We need a small six-axis robot arm for loading lathes and mills. Our customers run short shifts of mixed parts and can't justify a big robot. It stands on the floor pedestals we already sell, carries 12 kg at the flange and reaches 900 mm from the base axis to the wrist centre. Two arms often stand side by side, so keep the body under 420 mm wide at the shoulder. Keep it under 75 kg so a shop hoist can place it. It has to come back to a point within 0.05 mm, and the base should swing at least 150 degrees each way. Speeds, base to tool: 280, 230, 280, 380, 380 and 600 deg/s. Coolant gets everywhere: forearm and wrist must be IP67, the rest has to take splashing. No cable or hose may hang outside between the links, because chips and parts snag them.

The pedestal has four M12 bolts on a 210 mm square and two 8 mm dowels on a diagonal, 78 by 111 mm out from the centre. Grippers mount on ISO 9409-1-31.5-4-M5. Our control cabinet stands apart and feeds the arm 220 V, 3 kW, through two 18 mm cables on a 16B connector at the back. Gripper users also want four 4 mm air lines and a 12-pole signal line brought out on the forearm.

We plan on 400 a year and want to build each one for under $6,500, bought parts included. We have our own mills, lathes and assembly benches. Around us are foundries for sand and die casting, moulders, extruders, sheet metal and welding shops, grinders, gear cutters, platers and painters, plus the usual drive and bearing dealers. Tell me early if a number doesn't work.

**Design reasoning**

**What 12 kg at 900 mm asks of each joint**

The worst static case is the arm stretched level. The flange is then 435 + 420 + 101 = 956 mm from the shoulder axis, so the payload alone asks 12 × 9.81 × 0.956 = 113 N m of J2. I estimate the links add about 119, for 232 N m in all. J3 sees 61 N m from the payload and about 88 with the links. J5 sees 12, or about 13 with the wrist.

Repeatability is the harder limit. A planetary gearbox with 3 arc minutes of backlash would move the flange 0.8 mm at 956 mm. Strain wave reducers have practically no backlash, so all six joints use them.

**Keeping the shoulder narrow**

The upper arm sits in a fork on the turret, and the elbow and wrist repeat the idea. One cheek is tied to the reducer. The other carries a hollow stub in a ball bearing, and the harness passes through it. An arm hung on one side only would need drive and harness through the same joint.

The J2 motor is 165 mm long. Outside a fork cheek that stands 105 mm from the middle, it would reach 270 mm on that side, and with 182 on the other the body would be 452 mm wide. So it lies on the axis, mostly inside the upper arm's hub, and drives its reducer directly. The shoulder is 364 mm wide.

**Drives, axis by axis**

J1, J3, J4 and J5 have a belt between motor and reducer, which leaves the joint's middle free or moves the motor out of a tight place. The belt comes before the reducer, so its errors are divided. A 0.1 mm belt error on the J1 pulley, 38.2 mm in radius, becomes 0.1 / 38.2 / 80 × 1,009 = 0.03 mm at the flange. After the reducer it would be 2.6 mm.

- J1: 750 W, 2.39 N m × 48/36 × 80 = 255 N m before losses, rated at 175. The axis is vertical, so this is all for acceleration.
- J2: 1.2 kW, 4 N m × 100 at 75% = 300 N m against 232. The reducer is good for 345, and the brake holds 5 × 100 = 500.
- J3: 600 W gives 225 N m before losses. The reducer sets the rating at 137, against 88.
- J4: 200 W. With the wrist bent square the payload asks 12 N m; the reducer gives 34.
- J5: the same 200 W motor, 171 mm behind the wrist. The reducer gives 22 N m against 13.
- J6: 100 W in line in the wrist, 0.32 × 50 = 16 N m before losses, rated at 11. That holds 12 kg with its centre 93 mm off the axis.

At J1, J4 and J6 the reducers' crossed roller bearings carry the tilting loads alone; in the forks the stubs' ball bearings share them. J4 holds everything ahead of it on small screws, and its tightest ring is the twelve M3 on the 62 mm circle of its reducer's drum. At 2.4 kN each, about what cast aluminium bears under their heads, and a friction of 0.15 they hold 12 × 2,400 × 0.15 × 0.031 = 134 N m against a 74 N m peak. J3's 260 N m peak in bending adds at most 4 × 260 / (12 × 0.062) = 1.4 kN to one screw.

**Links: castings at 400 a year**

The upper arm fits a block of 626 × 262 × 211 mm. In solid aluminium that is 93 kg, nearly all of it chips, which neither the $6,500 nor the mills can bear. Die casting tools for so many large links would not pay back at 400 a year. Base, turret, upper arm, elbow housing, forearm, wrist body and their large covers are therefore sand castings in A356, machined on their seats, joints and screw holes. Main link walls fall from 6 mm in base and turret to 5.5, 5 and 4.5 mm outward. The links are drafted from a parting in the middle, and cores form the rooms inside.

Stubs, hubs and reducer pulleys are turned from 6061-T6, and motor plates are milled from bar. Flat plates and harness brackets are laser cut. One pattern of upper arm cover serves both sides, and so does one forearm cover.

**Keeping coolant out**

Rotary lip seals and the reducers' own seals close the moving joints. The lips run on hardened sleeves at J1 and J4 and on the hard anodised stubs at J2, J3 and J5, because bare aluminium would wear. Stiff covers sit on 1.2 mm nitrile sheet pressed to 1 mm. The thin connector plate, port plate and battery lid would bow over solid rubber, so they get soft 1.5 mm closed-cell foam. The turret cover's seat lies on two levels, whose scatter a flat gasket can't follow; liquid gasket fills it.

**One harness through five joints**

The motor lines of J2 to J6, the air tubes and the signals rise through the base in a packed bundle of 22 × 14.4 mm. It passes a 39 mm sleeve at J1, then the J2 stub, whose 132 mm bore leaves room beside the 80 mm motor. The J3 stub is 84 mm inside, the J4 sleeve 18 and the J5 stub 42. Straps and ties clamp the harness between joints, so each joint flexes its own length, from 0.2 m at J5 to 0.35 m at J1. Five in-line connectors in the forearm let wrist and forearm come off without unpinning. Four air ports and the 12-pole socket sit on top of the forearm.

**End stops**

J1 stops metal to metal at 173 degrees, 3 past its range. J2 and J3 meet polyurethane pads. J4 to J6 are limited by the controller.

**Assembly and service**

The turret is bolted to the J1 reducer and lowered on to the base. The upper arm drops into its fork, then hub, stub and motor go in from the sides. Elbow and wrist go into their forks likewise; the forearm is screwed to the elbow through the elbow's rear opening. Belts are tensioned by sliding the motor plates in their slots. The harness is drawn in before the large covers go on, its plugs one by one, so it can be changed with all motors in place. The backup cells are changed through a lid at the rear, one at a time.

**Check against the brief**

- Payload 12 kg: met for static torque at full stretch; J2 works at 77% of its rating. J5 allows the load's centre about 75 mm ahead of the flange if it lies on the flange's axis, so long or offset grippers must carry less.
- Reach 900 mm: met, 50 + 435 + 423 = 908 mm.
- Shoulder under 420 mm: met, 364 mm.
- Mass under 75 kg: met on an estimate of 65 kg; the first arm will be weighed.
- Repeatability 0.05 mm: to be tested.
- Base swing 150 degrees: met, 170 each way before dampers.
- Speeds: to be tested. J5 needs its motor at 380/6 × 81 × 1.1 = 5,640 rpm, far above rated speed, so the torque left there must first be worked out from the motors' curves.
- IP67 and splashing: to be tested.
- No outside cables, four air lines, 12-pole line: met for the arm's own lines. The gripper's lines start at the forearm's ports and cross the wrist outside, where chips and parts can snag them. That stays open: the buyer must say whether a close-fitting sleeve will do there, or the lines must be led through the wrist.
- Pedestal, tool flange, 16B connector: met, with four 13.5 mm holes for M12 on a 210 mm square and two 8 mm dowel holes 78 by 111 mm out; four M5 on a 31.5 mm circle; and two glands for the 18 mm cables at the rear.
- 220 V, 3 kW: to be tested. The motors' ratings add up to 3,050 W, so they can't all run at full power together. The controller must cap their total, losses included, at 3 kW; what that costs in cycle time is still to be worked out.
- $6,500: not costed. Sand castings, standard motor frames, laser-cut plates and shared covers serve it, but bought parts, castings, machining and assembly must be priced at 400 a year before release.

Weak spots: the J2 pads take about 30 J by estimate, while the stretched arm at full speed brings about 145, so the controller and brakes must do the rest. If those fail, the arm can break through and crush someone, and J1's bare metal stop meets at least 145 × (280 / 230)² = 215 J. J3's pads have 0.35 times the volume of J2's, so they take about 10.5 J, while the payload alone, 521 mm out at 4.89 rad/s, brings 12 × (0.521 × 4.89)² / 2 = 39. Before release all three joints need dampers that stop them alone at full load and speed. This need is missed: the model has none. Still to be worked out are their strokes and forces with the motors still driving, the strength of the lugs and blocks that meet them, and their room, which may cost some range, though J1 has 20 degrees to spare. The controller lets J3 go past 60 degrees down only with J4 within 10 degrees of zero, or the forearm's covers would meet the upper arm. Small shrinkage voids may form in the upper arm casting, in the far cheek's rim and the hub's near rim. The foundry therefore sets chills there, and the first castings are cut or X-rayed at both places before more are poured.

design.py (build123d, millimetres) builds the pieces and their assembly, and ends with product, the parts list, where each made piece names the folder of its shop programs. Its other words: bodies: what moves as one, the first standing still; joins: how the copies of a body hold; joints: a tree, each at 0 in the pose drawn; couples: gears, screws, belts and cables; cables: drawn only; order: each copy with the way it comes from, and how far; show: about six seconds of the product at work; stands: false if it is held, hung or bolted down; mounted: what a wall, door or bench holds; yearly: how many are made in a year; spec: the ratings, loads, sizes and flows of such a product; drives: what moves each axis; tools: tool points with their payload; tolerances: datums, sizes and fits that matter, by piece. Part 1 of 5:

FILE: design.py
"""Six-axis enclosed industrial robot arm: 12 kg payload, 900 mm reach."""
import math
from bisect import bisect
from functools import cache
from itertools import accumulate
from typing import NamedTuple

from build123d import *
from build123d.topology import SkipClean


# ---------------------------------------------------------------- axes
SHOULDER_OFFSET, SHOULDER_HEIGHT = 50, 535
UPPER_ARM_LENGTH, ELBOW_OFFSET, FOREARM_LENGTH, FLANGE_REACH = 435, 50, 420, 101
J2 = Vector(-SHOULDER_OFFSET, 0, SHOULDER_HEIGHT)
J3 = J2 + Vector(0, 0, UPPER_ARM_LENGTH)
J5 = J3 + Vector(-FOREARM_LENGTH, 0, ELBOW_OFFSET)
DRAFT = math.tan(math.radians(1.5))  # the links part at y = 0 and are drawn along y; the covers part at their seats
STOCK, STEEP_STOCK = 2.5, 4  # machining allowance; on wide faces that stand square to the parting, it holds their draft
CAST_EDGE, CAST_ROOT = 2, 3  # radii on the edges of lugs and bosses, and round their roots

# ---------------------------------------------------------------- sculpted bodies
RISING = Plane((0, 0, 0), x_dir=(0, 0, 1), z_dir=(0, 1, 0))  # rows follow z and span x
LEVEL = Plane((0, 0, 0), x_dir=(1, 0, 0), z_dir=(0, -1, 0))  # rows follow x and span z


def section(s, lo, hi, half, n, m, slope):
    """The outline at s: lo to hi in the parting, half to each side of it; n and m say how full it is each way."""
    centre, a, spans = (lo + hi) / 2, (hi - lo) / 2, 16
    lean = min(slope * half, 0.6 * a)
    turns = [math.pi / 2 * (1 - math.cos(math.pi * k / 200)) / 2 for k in range(201)]
    quarter = [((a - lean * (r := math.sin(t) ** (2 / m))) * max(math.cos(t), 0) ** (2 / n) * (k < 200), half * r) for k, t in enumerate(turns)]
    steps = [(q[0] - p[0], q[1] - p[1]) for p, q in zip(quarter, quarter[1:])]
    bends = [abs(math.atan2(-v[0], v[1]) - math.atan2(-u[0], u[1])) for u, v in zip(steps[:1] + steps, steps)]
    run = [0, *accumulate(math.hypot(*u) + 0.12 * (a + half) * b for u, b in zip(steps, bends))]
    spots = [(bisect(run, d := run[-1] * k / (spans // 2)) - 1, d) for k in range(1, spans // 2)]
    side = [quarter[0], *(tuple(p + (q - p) * (d - run[i]) / (run[i + 1] - run[i]) for p, q in zip(quarter[i], quarter[i + 1])) for i, d in spots)]
    points = [*side, (0, half), *((-u, v) for u, v in side[::-1])]
    first = math.dist(side[0], side[1])
    halves = []
    for way in (1, -1):
        ends = [Vector(0, -lean, k * way * half).normalized() * first for k in (1, -1)]
        halves.append(Edge.make_spline([Vector(s, centre + u, way * v) for u, v in points], ends, parameters=list(range(spans + 1)), scale=False))
    return Wire(halves)


def even(rows, count):
    """Rows at even steps, on curves that pass through the given ones and never overshoot them."""
    steps = [math.hypot(b[0] - a[0], max(abs(v - u) for u, v in zip(a[1:4], b[1:4]))) for a, b in zip(rows, rows[1:])]
    rates = [[(v - u) / h for u, v in zip(a, b)] for a, b, h in zip(rows, rows[1:], steps)]
    slopes = [rates[0], *([2 * p * q / (p + q) if p * q > 0 else 0 for p, q in zip(a, b)] for a, b in zip(rates, rates[1:])), rates[-1]]
    out = []
    for i in range(count):
        s, k = i * sum(steps) / (count - 1), 0
        while k < len(steps) - 1 and s > steps[k]:
            s, k = s - steps[k], k + 1
        t, h = s / steps[k], steps[k]
        out.append([(1 + 2 * t) * (1 - t) ** 2 * a + t * (1 - t) ** 2 * h * p + t * t * (3 - 2 * t) * b + t * t * (t - 1) * h * q
                    for a, b, p, q in zip(rows[k], rows[k + 1], slopes[k], slopes[k + 1])])
    return out


def body(rows, at, count=20):
    """A smooth, drafted solid through rows (s, lo, hi, half, n, m)."""
    rows = even(rows, count)
    near = [(rows[max(k - 1, 0)], rows[min(k + 1, count - 1)]) for k in range(count)]
    steep = [min(math.hypot(1, max(abs(b[1] - a[1]), abs(b[2] - a[2])) / (b[0] - a[0])), 4) for a, b in near]
    return Solid.make_loft([at * section(*row, DRAFT * k) for row, k in zip(rows, steep)])


def hollow(rows, wall):
    """The rows of the room inside: each moved in by the wall, square to the skin."""
    out = []
    for k, row in enumerate(rows):
        a, b = rows[max(k - 1, 0)], rows[min(k + 1, len(rows) - 1)]
        lo, hi, half = (wall * math.hypot(1, (b[i] - a[i]) / (b[0] - a[0])) for i in (1, 2, 3))
        out.append((row[0], row[1] + lo, row[2] - hi, row[3] - half, *row[4:]))
    return out


def barrel(s, across, radius, half, edge, n, m, angles=(32, 44, 56, 68, 77, 84)):
    """Rows that close a body as a barrel about y, centred at (s, across), with a rounded edge."""
    rows = []
    for angle in angles:
        along, chord = radius * math.sin(math.radians(angle)), radius * math.cos(math.radians(angle))
        into = max(1 - (radius - along) / edge, 0)
        rows.append((s + along, across - chord, across + chord, half - edge * (1 - math.sqrt(1 - into ** 2)), n + (3 - n) * into, m))
    return rows


def rim(outline, y, inset=0, stretch=(0, 0)):
    """A closed curve in the plane y through the clockwise points (x, z, share), moved in by inset; stretch moves each by its share."""
    points = []
    for before, (x, z, share), after in zip(outline[-1:] + outline[:-1], outline, outline[1:] + outline[:1]):
        u, v = Vector(x - before[0], z - before[1]), Vector(after[0] - x, after[1] - z)
        way = (u / u.length ** 2 + v / v.length ** 2).normalized()
        points.append(Vector(x + inset * way.Y + stretch[0] * share, y, z - inset * way.X + stretch[1] * share))
    run = [0, *accumulate(math.dist(p[:2], q[:2]) for p, q in zip(outline, outline[1:] + outline[:1]))]
    return Wire([Edge.make_spline(points, periodic=True, parameters=run)])


def pillow(outline, levels):
    """A solid along y through the outline at levels (y, inset, stretch)."""
    return Solid.make_loft([rim(outline, *level) for level in levels], ruled=len(levels) == 2)


def dome(outline, low, face, inset, edge, slope):
    """A drafted solid from low to a flat face, whose edge is rounded by (across, along y); slope leans its marked end."""
    foot, sweep = face - edge[1], math.radians(80)
    side = lambda y, more=0: (y, inset + DRAFT * (y - low) + more, (slope * (y - low) / (face - low), 0))
    flank = Shell.make_loft([rim(outline, *side(y)) for y in (low, foot)], ruled=True)
    rims = [rim(outline, *side(foot + edge[1] * math.sin(t) / math.sin(sweep), edge[0] * (1 - math.cos(t)))) for t in (sweep * k / 4 for k in range(5))]
    return Solid(Shell([Face(rim(outline, *side(low))), *flank.faces(), *Shell.make_loft(rims).faces(), Face(rims[-1])])).fix()


def both(half):
    """A body and its mirror image in the parting."""
    faces = [face for face in half.faces() if abs(face.center().Y) > 1e-3]
    return Solid(Shell(faces + [face.mirror(Plane.XZ) for face in faces])).fix()


def slab(points, half, draft=1.5):
    """The far half of a drafted block with the side outline points (x, z)."""
    face = Face(Wire.make_polygon([(x, -z, 0) for x, z in points]))
    if face.normal_at().Z < 0:
        face = Face(Wire.make_polygon([(x, -z, 0) for x, z in points[::-1]]))
    return Plane((0, 0, 0), x_dir=(1, 0, 0), z_dir=(0, 1, 0)) * Solid.extrude_taper(face, (0, 0, half), draft)


def lug(points, half, edge):
    """A drafted block astride the parting, with rounded edges."""
    far = slab(points, half)
    return both(far.fillet(edge, [e for e in far.edges() if e.center().Y > 0.1]))


def blend(part, bosses, radius):
    """Joins the bosses to the part that is being built, with a fillet round their roots."""
    add(bosses)
    fillet(part.edges(Select.NEW), radius)


def peg(side, d, low, high, at=(0, 0), draft=0.0):
    """A round boss or core along a side's normal, d across at high and wider below by its draft."""
    foot = Plane(side.from_local_coords((*at, low)), x_dir=side.y_dir * -1, z_dir=side.z_dir)
    if draft:
        return Solid.make_cone(d / 2 + draft * (high - low), d / 2, high - low, foot)
    return Solid.make_cylinder(d / 2, high - low, foot)


def pad(side, size, radius, low, high, at=(0, 0), turn=0, draft=0):
    """A boss or core with rounded corners along a side's normal, of the given size at low."""
    with BuildSketch() as shape:
        RectangleRounded(*size, radius)
    return side.location * Location((*at, low), turn) * Solid.extrude_taper(shape.face(), (0, 0, high - low), draft) if draft else \
        side.location * Location((*at, low), turn) * Solid.extrude(shape.face(), (0, 0, high - low))


def block(x0, x1, y0, y1, z0, z1):
    return Solid.make_box(x1 - x0, y1 - y0, z1 - z0, Plane((x0, y0, z0)))


def symmetric(half):
    """A clockwise outline from its right half, top to bottom."""
    return half + [(-x, z, share) for x, z, share in half[-2:0:-1]]


def polar(radius, angle):
    return radius * math.cos(math.radians(angle)), radius * math.sin(math.radians(angle))


def ring(pcd, count, start=0):
    return [polar(pcd / 2, start + 360 * k / count) for k in range(count)]


def corners(u, v, centre=(0, 0)):
    return [(centre[0] + a * u, centre[1] + b * v) for a, b in ((1, 1), (-1, 1), (-1, -1), (1, -1))]


def moved(points, centre):
    return [(centre[0] + u, centre[1] + v, *rest) for u, v, *rest in points]


# ---------------------------------------------------------------- machined features
# A side is the way a tool comes in: points (u, v) lie across it, heights along it.
NEAR, FAR = Plane.XZ, Plane((0, 0, 0), x_dir=(-1, 0, 0), z_dir=(0, 1, 0))
TOP, UNDER = Plane.XY, Plane((0, 0, 0), x_dir=(1, 0, 0), z_dir=(0, 0, -1))
REAR, FRONT = Plane.YZ, Plane((0, 0, 0), x_dir=(0, -1, 0), z_dir=(-1, 0, 0))
UP = (Align.CENTER, Align.CENTER, Align.MIN)
PITCH = {3: 0.5, 4: 0.7, 5: 0.8, 6: 1, 8: 1.25, 10: 1.5}  # ISO metric coarse
CLEAR = {3: 3.4, 4: 4.5, 5: 5.5, 6: 6.6, 8: 9, 10: 11}  # ISO 273 medium
CAP_SCREW = {3: (5.5, 2.5), 4: (7, 3), 5: (8.5, 4), 6: (10, 5), 8: (13, 6), 10: (16, 8)}  # ISO 4762: head, key
DRILL_POINT = math.tan(math.radians(20))  # of a 140 degree drill
LEAD = 0.5  # lead-in chamfer
PLAY, WIDE_PLAY = 0.04, 0.1  # comes off every spigot, under and over 80 across
CLOSE_FIT = 0.01  # the play of a seat that centres a wave generator


def leaning(elevation):
    """A side whose normal rises from +x by that angle."""
    x, z = polar(1, elevation)
    return Plane((0, 0, 0), x_dir=(z, 0, -x), z_dir=(x, 0, z))


def stand(side, points, height):
    return [side.location * Pos(u, v, height) for u, v in points]


class Skim(NamedTuple):
    """A face milled flat right across."""
    note: str
    side: Plane
    floor: float
    size: tuple
    at: tuple = (0, 0)
    rise: float = 10

    def waste(self):
        with Locations(*stand(self.side, [self.at], self.floor)):
            Box(*self.size, self.rise, align=UP)


class Bore(NamedTuple):
    """A round pocket; a seat has a lead-in and is finished to IT7."""
    note: str
    side: Plane
    d: float
    top: float
    floor: float
    at: tuple = (0, 0)
    seat: bool = False

    def waste(self):
        with Locations(*stand(self.side, [self.at], self.floor)):
            Cylinder(self.d / 2, self.top - self.floor + 0.2, align=UP)
        if self.seat:
            with Locations(*stand(self.side, [self.at], self.top - LEAD)):
                Cone(self.d / 2, self.d / 2 + 2 * LEAD, 2 * LEAD, align=UP)


class Spigot(NamedTuple):
    """A round pilot and the shoulder about it."""
    note: str
    side: Plane
    d: float
    shoulder: float
    top: float
    floor: float

    def waste(self):
        r, out, high = self.d / 2, self.shoulder / 2, self.top + 1
        profile = [(r, self.floor), (out, self.floor), (out, high), (r - 2, high), (r, high - 2)]
        revolve(Face(Wire.make_polygon([self.side.from_local_coords((0, -u, h)) for u, h in profile])), Axis(self.side.origin, self.side.z_dir))


class Groove(NamedTuple):
    """A face groove for an O-ring (bore, cord), which it squeezes by a quarter."""
    note: str
    side: Plane
    ring: tuple
    top: float

    @property
    def size(self):
        """Middle diameter, width and floor."""
        bore, cord = self.ring
        return bore + cord, cord + 0.5 + 0.5 * (cord > 1.5), self.top - 0.75 * cord

    def waste(self):
        d, width, floor = self.size
        add(peg(self.side, d + width, floor, self.top + 1).cut(peg(self.side, d - width, floor, self.top + 1)))


class Pockets(NamedTuple):
    """Pockets, slots or notches with round corners, at places (u, v, turn)."""
    note: str
    side: Plane
    size: tuple
    radius: float
    top: float
    floor: float
    places: list

    def waste(self):
        with BuildSketch() as shape:
            with Locations(*(Location((u, v), turn) for u, v, turn in self.places)):
                SlotOverall(*self.size) if 2 * self.radius == self.size[1] else RectangleRounded(*self.size, self.radius)
        extrude(self.side.offset(self.floor) * shape.sketch, amount=self.top - self.floor + 0.2, dir=self.side.z_dir)


class Holes(NamedTuple):
    """Holes that are "drilled" or "reamed" (through, or blind with the drill's point), or "spot" faces."""
    note: str
    side: Plane
    points: list
    d: float
    top: float
    floor: float
    kind: str = "drilled"
    blind: bool = False

    def waste(self):
        with Locations(*stand(self.side, self.points, self.floor - (not self.blind and self.kind != "spot"))):
            Cylinder(self.d / 2, self.top - self.floor + 1.2, align=UP)
            if self.blind:
                Cone(self.d / 2, 0, self.d / 2 * DRILL_POINT, align=UP, rotation=(180, 0, 0))


class Tapped(NamedTuple):
    """Metric threads; a blind one is drilled three pitches deeper."""
    note: str
    side: Plane
    points: list
    d: int
    top: float
    depth: float
    blind: bool = True
    fine: float = 0

    @property
    def pitch(self):
        return self.fine or PITCH[self.d]

    def waste(self):
        r, core, deep = self.d / 2, (self.d - self.pitch) / 2, self.depth + 3 * self.pitch
        end = [(r, -self.depth), (core, -self.depth), (core, -deep), (0, -deep - core * DRILL_POINT)] if self.blind else [(r, -self.depth - 1), (0, -self.depth - 1)]
        hole = Solid.revolve(Face(Wire.make_polygon([(u, 0, h) for u, h in [(0, 0.2), (r, 0.2), *end]])), 360, Axis.Z)
        add([place * hole for place in stand(self.side, self.points, self.top)])


class Teeth(NamedTuple):
    """The rim of an HTD pulley, with a groove on +x: the round floor of each groove flares out into the radii of the tips."""
    note: str
    side: Plane
    tooth: tuple
    count: int
    top: float
    floor: float

    @property
    def form(self):
        """The radius over the tips, that of the grooves' centres, and the angle from a groove to the centre of the next tip."""
        tooth = self.tooth
        out = self.count * tooth.pitch / (2 * math.pi) - tooth.land
        groove, tip = out - tooth.depth + tooth.groove / 2, out - tooth.tip
        return out, groove, math.degrees(math.acos((groove ** 2 + tip ** 2 - (tooth.groove / 2 + tooth.tip) ** 2) / (2 * groove * tip)))

    def wheel(self):
        (out, groove, angle), tooth, step = self.form, self.tooth, 360 / self.count
        tip, crest = Vector(polar(out - tooth.tip, angle)), Vector(polar(out, angle))
        flank = tip + (Vector(groove, 0) - tip).normalized() * tooth.tip
        rising = [flank, tip + (flank + crest - tip * 2).normalized() * tooth.tip, crest]
        falling = [Vector(point.X, -point.Y) for point in rising[::-1]]
        points = [*falling, Vector(out - tooth.depth, 0), *rising, Vector(polar(out, step / 2)), falling[0].rotate(Axis.Z, step)]
        arcs = [Edge.make_three_point_arc(*points[k:k + 3]) for k in range(0, 8, 2)]
        return Solid.extrude(self.side.offset(self.floor) * Face(Wire([arc.rotate(Axis.Z, k * step) for k in range(self.count) for arc in arcs])), self.side.z_dir * (self.top - self.floor))

    def waste(self):
        beyond = self._replace(top=self.top + 0.2, floor=self.floor - 0.2)
        add(peg(self.side, 3 * self.form[0], beyond.floor, beyond.top).cut(beyond.wheel()))


def machine(features):
    """Cuts the features from the part that is being built."""
    with BuildPart() as chips:
        for feature in features:
            feature.waste()
    add(chips.part, mode=Mode.SUBTRACT)


def notches(note, side, screws, width, top, floor):
    """Screw seats at (u, v, way) that open to the edge that way."""
    return Pockets(note, side, (2.5 * width, width), width / 2, top, floor, [(u + polar(0.75 * width, way)[0], v + polar(0.75 * width, way)[1], way) for u, v, way in screws])


def spots(screws):
    return [screw[:2] for screw in screws]


def zero_mark(side, length, surface, at, turn=0):
    """Half of a groove across a joint's seam: the halves line up when the axis stands at zero."""
    return Pockets("zero mark", side, (length, 2), 1, surface + 2, surface - 1, [(*at, turn)])


# ---------------------------------------------------------------- drive units
class Servo(NamedTuple):
    """An AC servo with brake and encoder; its mounting face is z = 0."""
    name: str
    frame: float
    length: float
    tail: float  # encoder cap, with the two plugs beside it
    flange: float
    pilot: float
    pcd: float
    screw: int
    shaft: float
    reach: float
    key: float
    grams: int
    leads: bool = False  # flying leads in place of the plugs


class Hat(NamedTuple):
    """A hat-type strain wave unit: flange above z = 0, drum below."""
    name: str
    ratio: int
    od: float
    flange: float
    pcd: float
    screw: int
    lid: tuple  # diameter, height above the flange
    pilot: tuple  # diameter, height below it
    drum: float
    depth: float
    drum_pcd: float
    thread: float
    shaft: float
    bore: float
    end: float  # z of the input end
    input_pcd: float
    input_screw: int
    grams: int
    generator: float = 0  # of a unit that is sold without input shaft and lid


class Cup(NamedTuple):
    """A cup-type strain wave unit: its back is z = 0, its output looks up."""
    name: str
    ratio: int
    od: float
    flange: float
    pcd: float
    screws: int
    screw: int
    nose: float
    output: float
    length: float
    spigot: float
    generator: float
    grams: int


class Tooth(NamedTuple):
    """An HTD belt section and its groove."""
    name: str
    pitch: float
    width: float
    back: float
    land: float
    outline: tuple
    groove: float
    depth: float
    tip: float
    face: float
    rim: float


class Belt(NamedTuple):
    tooth: Tooth
    teeth: int
    driver: int
    driven: int

    def radius(self, teeth):
        return teeth * self.tooth.pitch / (2 * math.pi)

    @property
    def centres(self):
        b = (self.teeth - (self.driver + self.driven) / 2) * self.tooth.pitch / 4
        return b + math.sqrt(b * b - (self.radius(self.driven) - self.radius(self.driver)) ** 2 / 2)


# The servos have their frames' standard flanges; their shafts are ordered to length.
SERVO_1200 = Servo("1.2 kW 4 N m, 80 frame, 24 V brake 5 N m", 80, 165, 32, 10, 70, 90, 6, 19, 35, 6, 4100)
SERVO_750 = Servo("750 W 2.39 N m, 80 frame, 24 V brake 3.2 N m", 80, 135, 32, 10, 70, 90, 6, 19, 24, 6, 2900)
SERVO_600 = Servo("600 W 1.91 N m, 60 frame, 24 V brake 1.9 N m", 60, 140, 26, 8, 50, 70, 5, 14, 30, 5, 1900)
SERVO_200 = Servo("200 W 0.64 N m, 60 frame, 24 V brake 1.5 N m", 60, 105, 26, 8, 50, 70, 5, 14, 16, 5, 1150)
SERVO_100 = Servo("100 W 0.32 N m, 40 frame, 24 V brake 0.32 N m, flying leads", 40, 98, 26, 5, 30, 46, 4, 8, 20, 3, 600, True)
SERVO_PILOT, CUP_SPIGOT = 3, 2
# The reducers have the ratings, lengths, bolt circles and input ends of their frame sizes, and each hat unit is ordered with a dowel slot in its drum
HAT_40 = Hat("hollow hat unit 40, 80 to 1, 206 N m, lightweight, bore 46", 80, 170, 26, 158, 6, (100, 5), (0, 0), 140, 34, 122, 12, 64, 46, -48, 55, 4, 5100)
HAT_32 = Hat("hollow hat unit 32, 100 to 1, 137 N m, lightweight, bore 36", 100, 142, 16, 132, 5, (115, 5), (121, 8), 112, 37.5, 96, 11, 54, 36, 28, 45, 4, 2700)
HAT_20 = Hat("hollow hat unit 20, 80 to 1, 34 N m, lightweight, bore 21", 80, 90, 17, 84, 3, (50, 3), (0, 0), 74, 21, 62, 8, 34, 21, -31.5, 27.5, 3, 1110)
HAT_17 = Hat("simple hat unit 17, 80 to 1, 22 N m, without input shaft", 80, 80, 5.5, 74, 3, (0, 0), (66, 5), 62, 21, 52, 7, 25, 12, 15, 18.5, 3, 450, 41)
CUP_40 = Cup("high-torque cup unit 40, 100 to 1, 345 N m, lightweight", 100, 160, 16, 144, 8, 8, 127, 96, 57, 112, 98, 3500)
CUP_17 = Cup("cup unit 17, 50 to 1, 16 N m", 50, 79, 8, 71, 12, 3, 63, 40, 28, 54, 41, 520)
HAT_SCREWS, INPUT_SCREWS, INPUT_THREAD = 12, 6, 8
J2_OUTPUT_PCD, J2_OUTPUT_PILOT = 68, 32
TOOL_PCD, TOOL_PILOT, TOOL_PIN = 31.5, 20, 5  # ISO 9409-1-31.5-4-M5, on the 40 h8 output of the J6 reducer
HTD_5M = Tooth("HTD 5M", 5, 15, 1.17, 0.57, ((0.58, 1.94), (1.07, 1.61), (1.44, 0.97), (1.6, 0)), 3.3, 2.16, 0.5, 18, 1.5)
HTD_3M = Tooth("HTD 3M", 3, 9, 0.8, 0.38, ((0.35, 1.15), (0.65, 0.94), (0.88, 0.55), (0.97, 0)), 1.9, 1.25, 0.3, 11, 1)
J1_BELT, J3_BELT = Belt(HTD_5M, 72, 36, 48), Belt(HTD_5M, 116, 36, 42)
J4_BELT, J5_BELT = Belt(HTD_3M, 80, 40, 44), Belt(HTD_3M, 156, 40, 44)
SHAFT_COLLAR = SERVO_PILOT + 0.5
SHAFT_ENDS = {19: (6, 16, (6.4, 22, 4)), 14: (5, 12, (5.3, 18, 2.5)), 8: (3, 8, (3.2, 9.5, 2))}  # shaft: end screw, its length, and the hardened washer that bridges the hub's bore
J1_SEAL, J4_SEAL = (200, 230, 15), (100, 115, 9)  # shaft, bore, width
J1_WEAR, J4_WEAR = (196, J1_SEAL[0], 16), (97, J4_SEAL[0], 11)  # their lips run on hardened, ground sleeves: bore, outside, width
J1_TRACK, J4_TRACK = J1_WEAR[0] + 0.08, J4_WEAR[0] + 0.05  # the spigots that those are pressed on
J2_BEARING, J3_BEARING, J5_BEARING = (140, 175, 18), (95, 120, 13), (50, 65, 7)  # 6828, 6819, 6810
SEAT_GRIP = {J2_BEARING: 0.06, J3_BEARING: 0.05, J5_BEARING: 0.03}  # about P7; retaining compound keeps the outer rings fast when the aluminium is hot
JOURNAL_PLAY = 0.02  # about g6, over the anodising: the inner rings float along their stubs
J5_SHAFT_BEARING, J5_TIP_BEARING, SHAFT_FIT = (25, 37, 7), (12, 21, 5), 0.01  # 6805, 6801; so much tight on the J5 input shaft, and free in their seats
J2_SEAL, J3_SEAL, J5_SEAL = (140, 175, 15), (95, 120, 12), (50, 65, 8)
J2_POCKET_SEAL = (CUP_40.nose, 165, 13)  # it stands still on the reducer's nose and shuts the pocket about it; the reducer's own seal closes its output
J5_SHAFT_SEAL = (25, 35, 5)
WAVE_SPRING, WAVE_STRIP, WAVES = (30.5, 36.5, 2), 0.4, 3  # bore, outside, fitted height; free it is 3.4 high, and its 70 N outweigh the wave generator's thrust of 51 N
GASKET, GASKET_SHEET = 1, 1.2  # the screws squeeze the sheet by a sixth
FOAM_SHEET = 1.5  # soft closed-cell nitrile foam (ASTM D1056 2B1), squeezed by a third, seals the thin plates, which solid rubber would bow
PLATE = 8
WASHERS = {4: (4.3, 9, 0.8), 5: (5.3, 10, 1)}  # ISO 7089
DOWELS = {HAT_40: (5, 12, 4), HAT_32: (5, 12, 4), HAT_20: (3, 10, 3), HAT_17: (3, 10, 3)}  # diameter, length, and how far it stands out: the pilot enters first
DOWEL_GRIP = 0.02  # their holes run through, and are reamed so much under size


def flange_holes(unit):
    return ring(unit.pcd, HAT_SCREWS, 15)


def drum_holes(unit):
    return ring(unit.drum_pcd, HAT_SCREWS, 15)


def dowel_at(unit, centre=(0, 0)):
    return centre[0] + unit.drum_pcd / 2, centre[1]


def dowel_hole(unit, side, seat, back, centre=(0, 0)):
    return Holes("dowel of the reducer", side, [dowel_at(unit, centre)], DOWELS[unit][0] - DOWEL_GRIP, seat, back, "reamed")


def motor_holes(servo, centre=(0, 0)):
    return [(centre[0] + u, centre[1] + v) for u, v in ring(servo.pcd, 4, 45)]


# ================================================================ base (origin: on the floor, at J1)
FOOT, FOOT_THICK, FOOT_BOLTS, FOOT_BOLT, FOOT_DOWEL = 255, 22, 210, 13.5, 8
FOOT_DOWELS, FOOT_LANDS = [(-78, 111), (78, -111)], (62, 1.5)  # seen from below; where the lands of the bolts begin, and their step
BASE_D, BASE_TOP, BASE_WALL = 246, 269, 6
BOX_FACE, BOX_HALF, BOX_LOW, BOX_TOP = 179, 88, 2, 219
POST = [(118, 212), (149, 212), (149, 285), (139, 285), (127, 267), (118, 267)]
STOP_HALF = 8  # post and lug meet 3 degrees past the range of J1
LUGS, LUG, LUG_FACE = [(-47, 208), (47, 208)], 28, 140  # transport bosses
DRAIN = (0, 180)
J1_FLANGE = 229  # underside of the reducer's flange
DECK = J1_FLANGE - HAT_40.depth
DECK_UNDER, J1_PLATE_TOP, J1_PLATE = DECK - 10, 154, 10
J1_MOTOR_X = J1_BELT.centres
J1_POSTS = corners(21, 53, (79, 0))
BOTTOM_CENTRE, BOTTOM_SIZE, BOTTOM_SEAT, BOTTOM_SHEET = 38, (252, 160), 8, 3
BOTTOM_OPENING = (BOTTOM_SIZE[0] - 20, BOTTOM_SIZE[1] - 20)
BOTTOM_SCREWS = moved([(0, 75), (0, -75), *corners(42, 75), *corners(83, 75), *corners(116, 59.5), *corners(121, 20)], (BOTTOM_CENTRE, 0))  # 42 apart at most, round the corners too
BASE_EARTH, BASE_EARTH_FACE = (60, 88), 150  # a boss inside the far wall of the box, whose spot face stays bare
PANEL_SCREWS = [(y, z) for y in (-79, 79) for z in (10, 110, 212)] + [(0, 10), (0, 212)]
PANEL_MIDDLE = 111
PANEL_OPENING, PANEL_RECESS = ((140, 180), 12), ((150, 190), 16)  # size and corner; the gasket lies in the recess, the plate on the metal round it


@cache
def base_outside():
    with BuildPart() as part:
        (land, step), top = FOOT_LANDS, FOOT_THICK + 1
        half = [(FOOT / 2, -4.5), (FOOT / 2, top - step), (land, top - step), (land - 2 * step, top)]
        foot = slab(half + [(-x, z) for x, z in half[::-1]], FOOT / 2, 1)
        add(both(foot.fillet(16, [e for e in foot.edges() if e.center().Y > FOOT / 2 - 1 and abs(e.center().X) > 100])))
        box = slab([(60, BOX_LOW - 1.5), (BOX_FACE + 4, BOX_LOW - 1.5), (BOX_FACE + 4, BOX_TOP + 1.5), (60, BOX_TOP + 1.5)], BOX_HALF, 1)
        add(both(box.fillet(5, [e for e in box.edges() if e.center().Y > BOX_HALF - 1 and abs(e.center().X - 120) < 5])))
        add(peg(TOP, BASE_D, 10, BASE_TOP + STEEP_STOCK))
        fillet([e for e in part.edges() if abs(math.hypot(e.center().X, e.center().Y) - BASE_D / 2) < 0.1 and e.center().X > 60 and 100 < e.center().Z < 230], 8)
        add(lug(POST, STOP_HALF, CAST_EDGE))
        blend(part, [pad(side, (LUG + 1, LUG + 1), 6, 100, LUG_FACE + 2, at, draft=1.5) for side in (NEAR, FAR) for at in LUGS], CAST_ROOT)
    return part.part


@cache
def base_room():
    inside = BASE_D - 2 * BASE_WALL
    with BuildPart() as room:
        add(block(60, BOX_FACE - 10, BASE_WALL - BOX_HALF, BOX_HALF - BASE_WALL, 17, BOX_TOP - BASE_WALL))
        add(peg(TOP, BASE_D, DECK - 6, BOX_TOP), mode=Mode.SUBTRACT)
        add(peg(TOP, inside, 17, DECK - 6))
        add(peg(TOP, inside, DECK + 2, 248))
        add(peg(TOP, 152, DECK_UNDER - 2, DECK + 5 + STOCK), mode=Mode.SUBTRACT)  # seat of the reducer
        add(peg(TOP, 96, DECK_UNDER - 5, 245))
        add(peg(TOP, 134, DECK + STOCK, 245))
        add(peg(TOP, 218, 245, BASE_TOP + 25))
        add(peg(TOP, 225, 258, BASE_TOP + 26))
        add([peg(UNDER, 17, -DECK - 20 * (u > 80), STOCK - J1_PLATE_TOP, (u, v), DRAFT) for u, v in J1_POSTS], mode=Mode.SUBTRACT)
        add([pad(side, (20, 20), 6, 100, 125, at) for side in (NEAR, FAR) for at in LUGS], mode=Mode.SUBTRACT)
        add(pad(REAR, (36, 14), 6.5, BASE_EARTH_FACE - 15, BASE_EARTH_FACE + STOCK, (BASE_EARTH[0] + 11, BASE_EARTH[1])), mode=Mode.SUBTRACT)
        add(pad(UNDER, BOTTOM_OPENING, 28, -20, 25, (BOTTOM_CENTRE, 0)))
        add(pad(REAR, *PANEL_OPENING, BOX_FACE - 15, BOX_FACE + 25, (0, PANEL_MIDDLE)))
    return room.part


BASE_CUTS = [
    Skim("foot", UNDER, 0, (270, 270)),
    Pockets("recess of the bottom plate", UNDER, (BOTTOM_SIZE[0] + 1, BOTTOM_SIZE[1] + 1), 38.5, 3, -BOTTOM_SEAT, [(BOTTOM_CENTRE, 0, 0)]),
    Holes("seats of the reducer screws", UNDER, drum_holes(HAT_40), 14, 4 - DECK_UNDER, -DECK_UNDER, "spot"),
    Holes("motor posts", UNDER, J1_POSTS, 20, 4 - J1_PLATE_TOP, -J1_PLATE_TOP, "spot"),
    Holes("floor bolts, M12", UNDER, corners(FOOT_BOLTS / 2, FOOT_BOLTS / 2), FOOT_BOLT, 0, -FOOT_THICK),
    Holes("floor dowels", UNDER, FOOT_DOWELS, FOOT_DOWEL, 0, -FOOT_THICK, "reamed"),
    Tapped("bottom plate", UNDER, BOTTOM_SCREWS, 4, -BOTTOM_SEAT, 9, False),
    Tapped("motor plate", UNDER, J1_POSTS, 5, -J1_PLATE_TOP, 12),
    Bore("rim", TOP, BASE_D + 6, BASE_TOP + STEEP_STOCK, BASE_TOP),
    Bore("seal seat", TOP, J1_SEAL[1], BASE_TOP, BASE_TOP + 1.5 - J1_SEAL[2], seat=True),
    Bore("face of the reducer's pilot", TOP, 156, DECK + 9, DECK + 5),
    Bore("reducer seat", TOP, HAT_40.drum, DECK + 5, DECK, seat=True),
    Holes("reducer screws", TOP, drum_holes(HAT_40), CLEAR[6], DECK, DECK_UNDER),
    dowel_hole(HAT_40, TOP, DECK, DECK_UNDER - 2),
    Holes("seats of the floor bolts", TOP, corners(FOOT_BOLTS / 2, FOOT_BOLTS / 2), 25, FOOT_THICK + 2, FOOT_THICK - 4.5, "spot"),
    Skim("connector face", REAR, BOX_FACE, (190, 232), (0, PANEL_MIDDLE)),
    Pockets("recess of the gasket", REAR, *PANEL_RECESS, BOX_FACE, BOX_FACE - GASKET, [(0, PANEL_MIDDLE, 0)]),
    Tapped("connector plate", REAR, PANEL_SCREWS, 4, BOX_FACE, 9),
    Holes("seat of the earth lug", REAR, [BASE_EARTH], 16, BASE_EARTH_FACE + 4, BASE_EARTH_FACE, "spot"),
    Tapped("earth", REAR, [BASE_EARTH], 4, BASE_EARTH_FACE, 9),
    *(cut for side in (NEAR, FAR) for cut in (Skim("transport bosses", side, LUG_FACE, (130, 36), (0, LUGS[0][1])), Tapped("eye bolts", side, LUGS, 10, LUG_FACE, 20))),
    Holes("seat of the drain plug", NEAR, [DRAIN], 12, BASE_D / 2 + 1, BASE_D / 2 - 1, "spot"),
    Tapped("drain plug", NEAR, [DRAIN], 6, BASE_D / 2 - 1, 6, False),
    zero_mark(NEAR, 14, BASE_D / 2, (0, BASE_TOP - 3), 90),
]


def make_base():
    with BuildPart() as part:
        add(base_outside())
        add(base_room(), mode=Mode.SUBTRACT)
        machine(BASE_CUTS)
    return part.part


# ================================================================ turret and its cover (origin: as the base)
TURRET_LOW, TURRET_HALF, TURRET_WALL, HEAD_R = BASE_TOP + 2, 182, 6, 105
TURRET_ROWS = [  # z, front, rear, half width, fullness along x and y
    (TURRET_LOW - STEEP_STOCK, -122, 122, 122, 2, 2), (285, -122, 122, 126, 2.15, 2.15), (305, -121, 122, 136, 2.5, 2.5), (325, -118, 121, 146, 2.8, 2.9),
    (345, -116, 120, 155, 3.1, 3.3), (375, -118, 117, 167, 3.7, 4.3), (405, -123, 112, 175, 4.5, 5.5), (435, -131, 107, 180, 5.4, 7),
    (465, -140, 100, 182, 6.3, 8.5), (495, -149, 91, 182, 7, 10), (535, -155, 74, 182, 7.5, 11), (565, -151, 57, 182, 7.5, 11)]
TURRET_GAP, FORK_FOOT, FORK_KNEE = 105, (68, 325), 430  # half of the fork; half width and height low down; where it starts narrowing downwards
RAMP, RAMP_START, RIDGE = 45, (-118, 324), 416  # the fork's floor
HATCH_SIDE = leaning(180 - RAMP)
HATCH_LEVEL = HATCH_SIDE.to_local_coords(Vector(RAMP_START[0], 0, RAMP_START[1])).Z
HATCH_AT = (HATCH_SIDE.to_local_coords(Vector(RAMP_START[0], 0, RAMP_START[1])).X + 72, 0)
HATCH_D, HATCH_PCD, HATCH_THICK, HATCH_OPENING = 78, 67, 6, 56
HATCH_SEAT = HATCH_LEVEL - HATCH_THICK - GASKET + 0.5
STOP_LUG = [(-115, 269), (-144, 269), (-144, 282), (-140, 287), (-115, 301)]
TURRET_SEAT = J1_FLANGE + HAT_40.flange
J1_COLLAR, SLEEVE_RECESS = 63, 3.5  # recess for the collar of the cable sleeve
PAD_AT, PAD_FACE, PAD_HOLES = (0, 365), 168, 40  # accessory pad
SHOULDER = (J2.X, J2.Z)
SHOULDER_COVER_D, SHOULDER_COVER_PCD, SHOULDER_COVER_THICK = 150, 136, 7
SHOULDER_SEAT = TURRET_HALF - SHOULDER_COVER_THICK - GASKET
HUB_SEAT, HUB_HOLES, HUB_FLANGE = 124, ring(110, 16), (124, 10)  # J2 output hub
COVER_SEAT, COVER_STEP, COVER_LOW = 121, (288, 355), 86  # the large cover lies on two levels
TURRET_COVER_WALL, SEALANT = 4, 0.3  # liquid gasket fills the stepped seat, and takes up the scatter of its two levels
COVER_HIGH_SCREWS = [(50, 630, 90), (143, 559, 15), (-50, 561, 145), (124, 452, -20), (-93, 452, 165)]  # seen from the far side
COVER_LOW_SCREWS = [(94, 342, 0), (-94, 342, 180), (93, 305, 0), (-93, 305, 180)]
COVER_FOOT_SCREW = [(0, 302, -90)]
COVER_SCREW_SEATS = [(COVER_HIGH_SCREWS, COVER_SEAT, 22), (COVER_LOW_SCREWS[:2], COVER_LOW, 22), (COVER_LOW_SCREWS[2:], COVER_LOW, 8), (COVER_FOOT_SCREW, COVER_LOW, 37)]
J2_STUB_PCD, J2_STUB_PILOT = 164, 152
J2_STUB_HOLES = ring(J2_STUB_PCD, 2) + ring(J2_STUB_PCD, 4, 45)
J2_RANGE, J2_BLOCK, J2_BUFFER_R, OVERRUN = (-92, 135), 13, 123, 3  # half the block's angle; degrees from the range to a buffer


class Buffer(NamedTuple):
    """A polyurethane pad on a steel back, held by two sunk M4 screws that lie clear of the block which strikes it; its middle lies at y."""
    size: tuple
    radius: float
    high: float
    screws: list
    y: float

    def seat(self, at, facing, along):
        """The plane that it stands on when its face lies at (x, z); facing and along are the angles of its height and its length."""
        normal = leaning(facing).z_dir
        return Plane(Vector(at[0], self.y, at[1]) - normal * self.high, x_dir=leaning(along).z_dir, z_dir=normal)

    def block(self, seat, margin, wall, low, high):
        """Cast metal about its seat, out to the cheek at y = wall."""
        long, wide = (size / 2 + margin for size in self.size)
        return seat.location * block(-long, long, *sorted(seat.y_dir.Y * y for y in (wall - self.y, wide)), low, high)


SHOULDER_BUFFER, ELBOW_BUFFER, BUFFER_BACK = Buffer((36, 22), 5, 18, [(1, 0), (12, 0)], -90), Buffer((30, 14), 6, 14, ring(19, 2), -89), 3
J2_BUFFERS = [SHOULDER_BUFFER.seat(moved([polar(J2_BUFFER_R, angle)], SHOULDER)[0], angle - 90 * way, angle)
              for angle, way in ((90 + J2_RANGE[1] + J2_BLOCK + OVERRUN, 1), (90 + J2_RANGE[0] - J2_BLOCK - OVERRUN, -1))]
J2_RELIEF = (210, 82, 1)  # a cone about J2 bevels the buffers' blocks, clear of the hub's blend: diameter, its distance from the middle, slope


@cache
def turret_skin(wall=0):
    rows = hollow(TURRET_ROWS, wall) + barrel(J2.Z, J2.X, HEAD_R - wall, TURRET_HALF - wall, 26 - wall, 7, 11)
    crown = J2.Z + HEAD_R - wall - 0.9
    roof = [(-200, crown - 200 * DRAFT), (0, crown), (200, crown - 200 * DRAFT), (200, 700), (-200, 700)]  # the draft over the top
    return body(rows, RISING, 28) - Solid.extrude(Face(Wire.make_polygon([(J2.X - 50, y, z) for y, z in roof])), (100, 0, 0))


@cache
def turret_gap(grow=0):
    """The room in the fork, grown by a wall."""
    (x, z), (half, low) = RAMP_START, FORK_FOOT
    z -= grow * math.sqrt(2)
    slope = (TURRET_GAP - half) / (FORK_KNEE - low)
    foot = half + grow * math.hypot(1, slope) - slope * (low - 270)
    with BuildPart() as gap:
        add(both(slab([(x - 25, z - 25), (x + RIDGE - grow - z, RIDGE - grow), (70, RIDGE - grow), (135, RIDGE - grow - 20), (135, 665), (-180, 665), (-180, z - 25)], 130)))
        with BuildSketch(Plane.YZ):
            Polygon((-foot, 270), (foot, 270), (TURRET_GAP + grow, FORK_KNEE), (TURRET_GAP + grow, 700), (-TURRET_GAP - grow, 700), (-TURRET_GAP - grow, FORK_KNEE), align=None)
        extrude(amount=200, both=True, mode=Mode.INTERSECT)
        if not grow:
            fillet([e for e in gap.edges() if abs(e.center().Y) > 60 and e.center().Z < RIDGE + 8 and -140 < e.center().X < 120], 8)
    return gap.part


@cache
def turret_fork():
    with BuildPart() as gap:
        add(turret_gap())
        add(pad(J2_BUFFERS[0], [size + 4 for size in SHOULDER_BUFFER.size], SHOULDER_BUFFER.radius + 2, -1, 30))  # room for the front buffer where the fork narrows
        d, y, slope = J2_RELIEF
        add([SHOULDER_BUFFER.block(seat, 1, -TURRET_GAP - 5, -20, 0).cut(peg(NEAR, d, 70, y, SHOULDER, slope)) for seat in J2_BUFFERS], mode=Mode.SUBTRACT)
    return gap.part


def cover_space(stock):
    """All that lies beyond the large cover's stepped seat."""
    (low, high), seat, step = COVER_STEP, COVER_SEAT + stock, COVER_LOW + stock
    lean = 0.04 * stock / STOCK if stock > 1 else 0
    outline = [(step, low + stock), (200, low + stock - lean * 110), (200, 700), (seat, 700), (seat, high - stock + lean * 35), (step, high - stock)]
    return Solid.extrude(Face(Wire.make_polygon([(-200, y, z) for y, z in outline])), (400, 0, 0))


@cache
def turret_outside():
    with BuildPart() as part:
        add(turret_skin())
        add(cover_space(STOCK), mode=Mode.SUBTRACT)
        add(peg(TOP, J1_WEAR[0] + 2 * STOCK, TURRET_SEAT - STEEP_STOCK, 275))
        add(lug(STOP_LUG, STOP_HALF, CAST_EDGE))
        blend(part, pad(NEAR, (59, 21), 10, 150, PAD_FACE + 2, PAD_AT, draft=3), CAST_ROOT)
    return part.part


@cache
def turret_room():
    with BuildPart() as room:
        add(turret_skin(TURRET_WALL))
        add(block(-200, 200, -200, 200, 200, TURRET_SEAT + 23), mode=Mode.SUBTRACT)
        add(turret_gap(TURRET_WALL), mode=Mode.SUBTRACT)
        add(SHOULDER_BUFFER.block(J2_BUFFERS[0], 7, -TURRET_GAP - 4, -7, 30), mode=Mode.SUBTRACT)
        add(peg(TOP, 138, TURRET_SEAT + 15, 290))
        add(block(-200, 200, COVER_LOW - 6, 200, 270, COVER_STEP[0] + 5), mode=Mode.SUBTRACT)
        add(peg(NEAR, 126, 100, HUB_SEAT + STOCK, SHOULDER), mode=Mode.SUBTRACT)
        add(peg(NEAR, 160, SHOULDER_SEAT - 12, 190, SHOULDER), mode=Mode.SUBTRACT)
        add(peg(FAR, 180, 100, COVER_SEAT + 2, (-J2.X, J2.Z)), mode=Mode.SUBTRACT)
        add(pad(NEAR, (56, 18), 8, 151, 175, PAD_AT), mode=Mode.SUBTRACT)
        add(peg(HATCH_SIDE, HATCH_D + 8, HATCH_SEAT - 13, HATCH_LEVEL, HATCH_AT), mode=Mode.SUBTRACT)
        for screws, seat, _ in COVER_SCREW_SEATS:
            add([pad(FAR, (34, 13), 6, seat - 14, seat + 2, (u + polar(10.5, way)[0], v + polar(10.5, way)[1]), way) for u, v, way in screws], mode=Mode.SUBTRACT)
        add(peg(TOP, 48, TURRET_SEAT - 30, 285))
        add(peg(NEAR, 90, 95, 150, SHOULDER))
        add(peg(NEAR, 119, 150, 205, SHOULDER, DRAFT))
        add(peg(NEAR, SHOULDER_COVER_D - 3 * STOCK, SHOULDER_SEAT + STOCK, 205, SHOULDER, DRAFT))  # the cover's recess is cored
        add(peg(FAR, 145, 95, 135, (-J2.X, J2.Z), DRAFT))
        add(peg(HATCH_SIDE, HATCH_OPENING, HATCH_SEAT - 20, HATCH_LEVEL + 10, HATCH_AT))
    return room.part


TURRET_CUTS = [
    Skim("reducer seat", UNDER, -TURRET_SEAT, (215, 215)),
    Spigot("seat of the wear sleeve", UNDER, J1_TRACK, 300, -TURRET_SEAT, -TURRET_LOW),
    Bore("reducer pilot", UNDER, HAT_40.lid[0], -TURRET_SEAT, -TURRET_SEAT - HAT_40.lid[1] - 0.5, seat=True),
    Bore("collar of the sleeve", UNDER, J1_COLLAR, -TURRET_SEAT - HAT_40.lid[1], -TURRET_SEAT - HAT_40.lid[1] - SLEEVE_RECESS),
    Tapped("reducer flange", UNDER, flange_holes(HAT_40), 6, -TURRET_SEAT, 16),
    Skim("upper seat of the cover", FAR, COVER_SEAT, (300, 300), (20, COVER_STEP[1] + 145)),
    Pockets("lower seat of the cover", FAR, (270, COVER_STEP[1] - COVER_STEP[0]), 10, 132, COVER_LOW, [(0, sum(COVER_STEP) / 2, 0)]),
    Bore("stub seat", FAR, J2_STUB_PILOT, COVER_SEAT, TURRET_GAP - 1, (-J2.X, J2.Z), True),
    Tapped("stub", FAR, moved(J2_STUB_HOLES, (-J2.X, J2.Z)), 5, COVER_SEAT, COVER_SEAT - TURRET_GAP, False),
    Tapped("cover", FAR, spots(COVER_HIGH_SCREWS), 4, COVER_SEAT, 10),
    Tapped("cover", FAR, spots(COVER_LOW_SCREWS + COVER_FOOT_SCREW), 4, COVER_LOW, 10),
    Bore("recess of the round cover", NEAR, SHOULDER_COVER_D + 0.6, TURRET_HALF + 1, SHOULDER_SEAT, SHOULDER),
    Bore("way for the hub, and its seat", NEAR, HUB_FLANGE[0] + 2, SHOULDER_SEAT, HUB_SEAT, SHOULDER),
    Bore("hub pilot", NEAR, CUP_40.output, HUB_SEAT, TURRET_GAP - 1, SHOULDER, True),
    Skim("accessory pad", NEAR, PAD_FACE, (64, 24), PAD_AT, 4),
    Tapped("output hub", NEAR, moved(HUB_HOLES, SHOULDER), 6, HUB_SEAT, 12),
    Tapped("round cover", NEAR, moved(ring(SHOULDER_COVER_PCD, 4), SHOULDER), 4, SHOULDER_SEAT, 8),
    Tapped("accessories", NEAR, moved(ring(PAD_HOLES, 2), PAD_AT), 5, PAD_FACE, 9),
    Pockets("zero mark", NEAR, (14, 2), 1, 126, 121.5, [(0, TURRET_LOW + 3, 90)]),
    zero_mark(FRONT, 14, HEAD_R - J2.X - 3.5, (TURRET_GAP + 3, J2.Z)),
    Bore("recess of the hatch", HATCH_SIDE, HATCH_D + 0.6, HATCH_LEVEL + 3, HATCH_SEAT, HATCH_AT),
    Tapped("hatch", HATCH_SIDE, moved(ring(HATCH_PCD, 4, 45), HATCH_AT), 4, HATCH_SEAT, 8),
]
TURRET_JIG = [Tapped("buffer", seat, SHOULDER_BUFFER.screws, 4, 0, 10) for seat in J2_BUFFERS]


def make_turret():
    with BuildPart() as part:
        add(turret_outside())
        add(turret_fork(), mode=Mode.SUBTRACT)
        add(turret_room(), mode=Mode.SUBTRACT)
        machine(TURRET_CUTS + TURRET_JIG)
    return part.part


@cache
def turret_cover_outside():
    return turret_skin() & cover_space(-2)

@cache
def turret_cover_room():
    with BuildPart() as room:
        add(turret_skin(TURRET_COVER_WALL))
        for screws, seat, _ in COVER_SCREW_SEATS:
            out = 9.5 if seat == COVER_LOW else 11  # the deep ears lose more to their draft
            add([pad(NEAR, (40, 20), 9.5, -190, -70, (-u - polar(out, way)[0], v + polar(out, way)[1]), -way, 1.5) for u, v, way in screws], mode=Mode.SUBTRACT)
    return room.part


TURRET_COVER_CUTS = [
    Skim("lower seat", NEAR, -COVER_LOW - SEALANT, (260, 90), (0, sum(COVER_STEP) / 2)),
    Pockets("upper seat and step", NEAR, (330, 310), 10, 4 - COVER_LOW, -COVER_SEAT - SEALANT, [(-20, COVER_STEP[1] - SEALANT + 155, 0)]),
    Pockets("lower edge", NEAR, (270, 24), 10, 4 - COVER_LOW, -135, [(0, COVER_STEP[0] + SEALANT - 12, 0)]),
    *(notches("screw seats", FAR, screws, 10, TURRET_HALF, seat + grip) for screws, seat, grip in COVER_SCREW_SEATS),
    *(Holes("screws", FAR, spots(screws), CLEAR[4], seat + grip, seat) for screws, seat, grip in COVER_SCREW_SEATS),
]


@cache
def turret_cover_casting():
    return turret_cover_outside() - turret_cover_room()


def make_turret_cover():
    with BuildPart() as part:
        add(turret_cover_casting())
        for side in (NEAR, FAR):
            machine([feature for feature in TURRET_COVER_CUTS if feature.side == side])
    return part.part


def make_turret_sealant():
    """The bead, as the cover presses it flat."""
    with BuildPart() as part:
        add(turret_cover_casting())
        add(cover_space(0) - cover_space(SEALANT), mode=Mode.INTERSECT)
        machine([feature for feature in TURRET_COVER_CUTS if isinstance(feature, Holes)])
    return part.part


# ================================================================ upper arm (origin: J2) and its covers (origin: J3)
ARM_WALL, HUB_R, HUB_HALF, SHAFT_HALF = 5.5, 102.5, TURRET_GAP - 2, 68
SHAFT = [(-101, 0), (-52, 280), (52, 280), (70, 248), (75, 165), (101, 0)]
CHEEK = symmetric([*((*polar(85, a), 0) for a in (90, 67.5, 45, 22.5, 0)), (81, -28, 0), (73, -58, 0), (64.5, -95, 0), (60.5, -130, 0), (59.5, -162, 0.15),
                   (60, -195, 0.55), (55, -220, 0.85), (42, -238, 1), (22, -249, 1), (0, -253, 1)])  # about J3
ARM_GAP, ARM_SEAT, ARM_FACE, FLARE = 97, 131, 158, (-105, -36)  # flare: how far the cheeks' ends drop in the middle and at the shaft's side
FLARE_BLEND = (40, 52)  # its radius, and the angle that it turns through
ARM_FLOOR = [(-100, -305), (-24, -138), (2, -138), (100, -208), (100, 105), (-100, 105)]  # about J3
ARM_SCOOP = (80, -4, 20)  # down the front of that floor, it takes the forearm while the buffer gives: radius, depth at its top and at its foot
ELBOW = (0, UPPER_ARM_LENGTH)
ARM_COVER_SCREWS = [(0, 79.5, 90), (79.5, 0, 0), (-79.5, 0, 180), (56, -109, -8), (-56, -109, 188), (49.5, -218, -22), (-49.5, -218, 202)]
ARM_COVER_BOSSES, ARM_COVER_GRIP, ARM_COVER_WALL = [(-25, -223), (25, -223)], 12, 3.5
REAR_BOSS, J2_BLOCK_R = (84, 128), 119  # x of its face, z; the radius over the stop block
J2_OUTPUT = HUB_HALF - 1
J2_BACK = J2_OUTPUT - CUP_40.length
J2_MOTOR_FACE = J2_BACK - 15
J2_BEARING_SEAT, J2_POCKET_SEAT = HUB_HALF - J2_SEAL[2] - J2_BEARING[2], HUB_HALF - J2_POCKET_SEAL[2]
J3_SEAT, J3_MOTOR_FACE = 108, 112
J3_MOTOR = (0, UPPER_ARM_LENGTH - J3_BELT.centres)
J3_PLATE, J3_PLATE_SCREWS = (92, 70), corners(39, 13)
J3_RANGE, J3_BLOCK_AT, J3_BLOCK_R, J3_BLOCK = (-200, 68), 160, 117, (39, 22)  # the angle and radius about J3 of the elbow's stop block, and its size
J3_OVERRUN = (5, 1)  # degrees from the range to the rear and to the front buffer, which give 4 more before the links meet
J3_MARK = -29  # height of the zero mark, from J3
STRAP_SCREWS = ring(48, 2)
ARM_STRAP, ARM_STRAP_FACE, ARM_STRAP_PAD = (0, UPPER_ARM_LENGTH - 128), 116, (64, 18)  # in the far cheek


def elbow_buffer(turn, way):
    """The seat of the upright buffer that a round end of the elbow's block meets at that turn of J3; it lies 2 lower, as the block moves down while it sinks in."""
    angle, (long, wide) = J3_BLOCK_AT + turn, J3_BLOCK
    (x, z), = moved([polar((long - wide) / 2, angle + 90 * way)], polar(J3_BLOCK_R, angle))
    return ELBOW_BUFFER.seat((round(x + way * (wide / 2 - 1)), UPPER_ARM_LENGTH + round(z) - 2), 90 + 90 * way, 90)


J3_BUFFERS = [elbow_buffer(J3_RANGE[1] + J3_OVERRUN[1], 1), elbow_buffer(J3_RANGE[0] - J3_OVERRUN[0], -1)]
J3_RELIEF = (83, 4)  # a cone about J3 bevels the buffers' blocks, clear of the elbow's flank: where it leaves the room for the drum, and its slope


def flare_drop(y):
    return (y - ARM_SEAT) * (FLARE[0] * (y - SHAFT_HALF) / (ARM_SEAT * SHAFT_HALF) + FLARE[1] * y / (SHAFT_HALF * (SHAFT_HALF - ARM_SEAT)))


def flare_blends():
    """The hollow blends that lead the cheeks' ends into the shaft's sides, and fade out towards its edges."""
    radius, turn = FLARE_BLEND
    toe = flare_drop(SHAFT_HALF) - radius * math.tan(math.radians(turn / 2))
    levels = [(SHAFT_HALF - 0.5 + radius - y, toe + z) for y, z in (polar(radius, angle) for angle in range(6, turn + 15, 15))]
    far = Pos(0, 0, UPPER_ARM_LENGTH) * pillow(CHEEK, [(y, 1 + DRAFT * (y - ARM_SEAT), (0, drop)) for y, drop in levels])
    return [far, far.mirror(Plane.XZ)]


def arm_body(wall, reach):
    """Hub, shaft and unforked head, less a wall; the head runs out to reach."""
    radius, half = HUB_R - wall, HUB_HALF + STOCK if not wall else HUB_HALF - 7
    shaft = slab([(x - math.copysign(wall, x), z) for x, z in SHAFT], SHAFT_HALF - wall)
    shaft = shaft.fillet(14 - wall, [e for e in shaft.edges() if e.center().Y > SHAFT_HALF - wall - 0.1 and 20 < e.center().Z < 270])
    lower = peg(FAR, 2 * radius, 0, half, draft=DRAFT).fuse(shaft)
    if not wall:
        lower = lower.fillet(16, [e for e in lower.edges() if 20 < e.center().Y < 70 and e.center().Z > 15 and abs(math.hypot(e.center().X, e.center().Z) - radius - 1) < 2])
    head = pillow(CHEEK, [(y, wall + DRAFT * (y - ARM_SEAT), (0, flare_drop(y) + wall / 4)) for y in (0, reach / 2, reach)])
    return both(lower), Pos(0, 0, UPPER_ARM_LENGTH) * both(head)


@cache
def arm_gap(grow=0):
    """The room in the elbow fork, grown by a wall."""
    gap = slab([(x * 1.0, z + UPPER_ARM_LENGTH - (grow * math.hypot(1, (0.8 if x > 50 else 2.2) * (abs(x) > 50)) if z < 0 else 0)) if abs(x) > 50 else
                (x - math.copysign(grow / 2, x), z + UPPER_ARM_LENGTH - grow) for x, z in ARM_FLOOR], ARM_GAP + grow)
    gap = gap.fillet(10 + grow, [e for e in gap.edges() if e.center().Y > ARM_GAP and e.center().Z < UPPER_ARM_LENGTH - 100 and abs(e.center().X) < 90])
    radius, *depths = ARM_SCOOP
    top, foot = (Vector(x, 0, z + UPPER_ARM_LENGTH) for x, z in ARM_FLOOR[1::-1])
    out = (top - foot).normalized().cross(Vector(0, 1, 0))
    start, end = (point + out * (radius - depth) for point, depth in zip((top, foot), depths))
    down = (end - start).normalized()
    return both(gap).fuse(Solid.make_cylinder(radius + grow, (end - start).length + 50, Plane(start - down * 20, x_dir=(0, 1, 0), z_dir=down)))


@cache
def arm_fork():
    d, (y, slope) = 2 * DRUM_R + 6, J3_RELIEF
    blocks = [ELBOW_BUFFER.block(seat, 1, -ARM_GAP - 3, -16, 0).cut(peg(NEAR, d, 70, 110, ELBOW)).cut(peg(NEAR, d, 70, y, ELBOW, slope)) for seat in J3_BUFFERS]
    return arm_gap().cut(*blocks)


@cache
def arm_outside():
    with BuildPart() as part:
        add(list(arm_body(0, ARM_SEAT + STOCK)))
        add(flare_blends())
        with BuildPart() as stop:
            with BuildSketch(NEAR.offset(60)):
                with BuildLine():
                    crown = CenterArc((0, 0), J2_BLOCK_R, 90 - J2_BLOCK, 2 * J2_BLOCK)
                    Polyline(crown @ 1, polar(HUB_R - 3, 90 + J2_BLOCK), polar(HUB_R - 3, 90 - J2_BLOCK), crown @ 0)
                make_face()
            extrude(amount=HUB_HALF - 62, taper=1)
            fillet(stop.edges().filter_by_position(Axis.Y, -HUB_HALF, -61).filter_by_position(Axis.Z, HUB_R, 2 * HUB_R), CAST_EDGE)
        add(lug([(70, REAR_BOSS[1] - 8), (REAR_BOSS[0] + 2, REAR_BOSS[1] - 8), (REAR_BOSS[0] + 2, REAR_BOSS[1] + 8), (70, REAR_BOSS[1] + 8)], 28, CAST_ROOT))
    return part.part


@cache
def arm_room():
    with BuildPart() as room:
        add(list(arm_body(ARM_WALL, ARM_SEAT + 16)))
        add(arm_gap(ARM_WALL), mode=Mode.SUBTRACT)
        add(peg(NEAR, 2 * HUB_R, J2_MOTOR_FACE - 9, HUB_HALF + 2, draft=DRAFT), mode=Mode.SUBTRACT)  # the reducer's web, and the wall that shuts its open side off from the arm's inside
        add(peg(NEAR, 2 * (HUB_R - ARM_WALL), J2_MOTOR_FACE + STOCK, HUB_HALF - 3.5, draft=DRAFT))
        add(peg(NEAR, 160, J2_MOTOR_FACE - 18, J2_MOTOR_FACE), mode=Mode.SUBTRACT)
        add(peg(NEAR, 174, J2_MOTOR_FACE, J2_MOTOR_FACE + 9).cut(peg(NEAR, 154, J2_MOTOR_FACE + STOCK, 60)), mode=Mode.SUBTRACT)
        add(peg(NEAR, J2_POCKET_SEAL[1] + 8, J2_POCKET_SEAT - 3, HUB_HALF), mode=Mode.SUBTRACT)  # collar of the pocket's seal
        add(peg(FAR, 2 * HUB_R, J2_BEARING_SEAT - 5, 110), mode=Mode.SUBTRACT)
        add(block(60, 90, -28, 28, REAR_BOSS[1] - 8, REAR_BOSS[1] + 8).cut(block(0, 68, -40, 40, 0, 200)), mode=Mode.SUBTRACT)
        add(block(-70, 70, -J3_MOTOR_FACE - STOCK, 3.5 - J3_MOTOR_FACE, 150, J3_MOTOR[1] + 58), mode=Mode.SUBTRACT)  # web of the J3 motor
        add([block(x - 20, x + 20, -J3_MOTOR_FACE, 12 - J3_MOTOR_FACE, J3_MOTOR[1] - 22, J3_MOTOR[1] + 20) for x in (-50, 50)], mode=Mode.SUBTRACT)
        for side in (NEAR, FAR):
            add(peg(side, 166, 90, J3_SEAT + STOCK, ELBOW), mode=Mode.SUBTRACT)
            add([pad(side, (24, 11), 5, ARM_SEAT - 15, ARM_SEAT + 2, (u + polar(6.5, way)[0], v + polar(6.5, way)[1] + UPPER_ARM_LENGTH), way) for u, v, way in ARM_COVER_SCREWS], mode=Mode.SUBTRACT)
            add(peg(side, 115, 90, 120, ELBOW))
        add(pad(FAR, ARM_STRAP_PAD, 4, ARM_GAP + 2, ARM_STRAP_FACE + STOCK, ARM_STRAP), mode=Mode.SUBTRACT)
        add(pad(NEAR, (65, 68), 6, 90, 125, J3_MOTOR))
        add(peg(NEAR, 127, 0, 50))
        add(peg(NEAR, J2_POCKET_SEAL[1] - 2 * STOCK, J2_POCKET_SEAT - 5, HUB_HALF + 25))
        add(peg(FAR, J2_BEARING[1] - 14, 55, 90))
        add(peg(FAR, J2_BEARING[1] - 8, J2_BEARING_SEAT + 3, HUB_HALF + 25, draft=DRAFT))
    return room.part
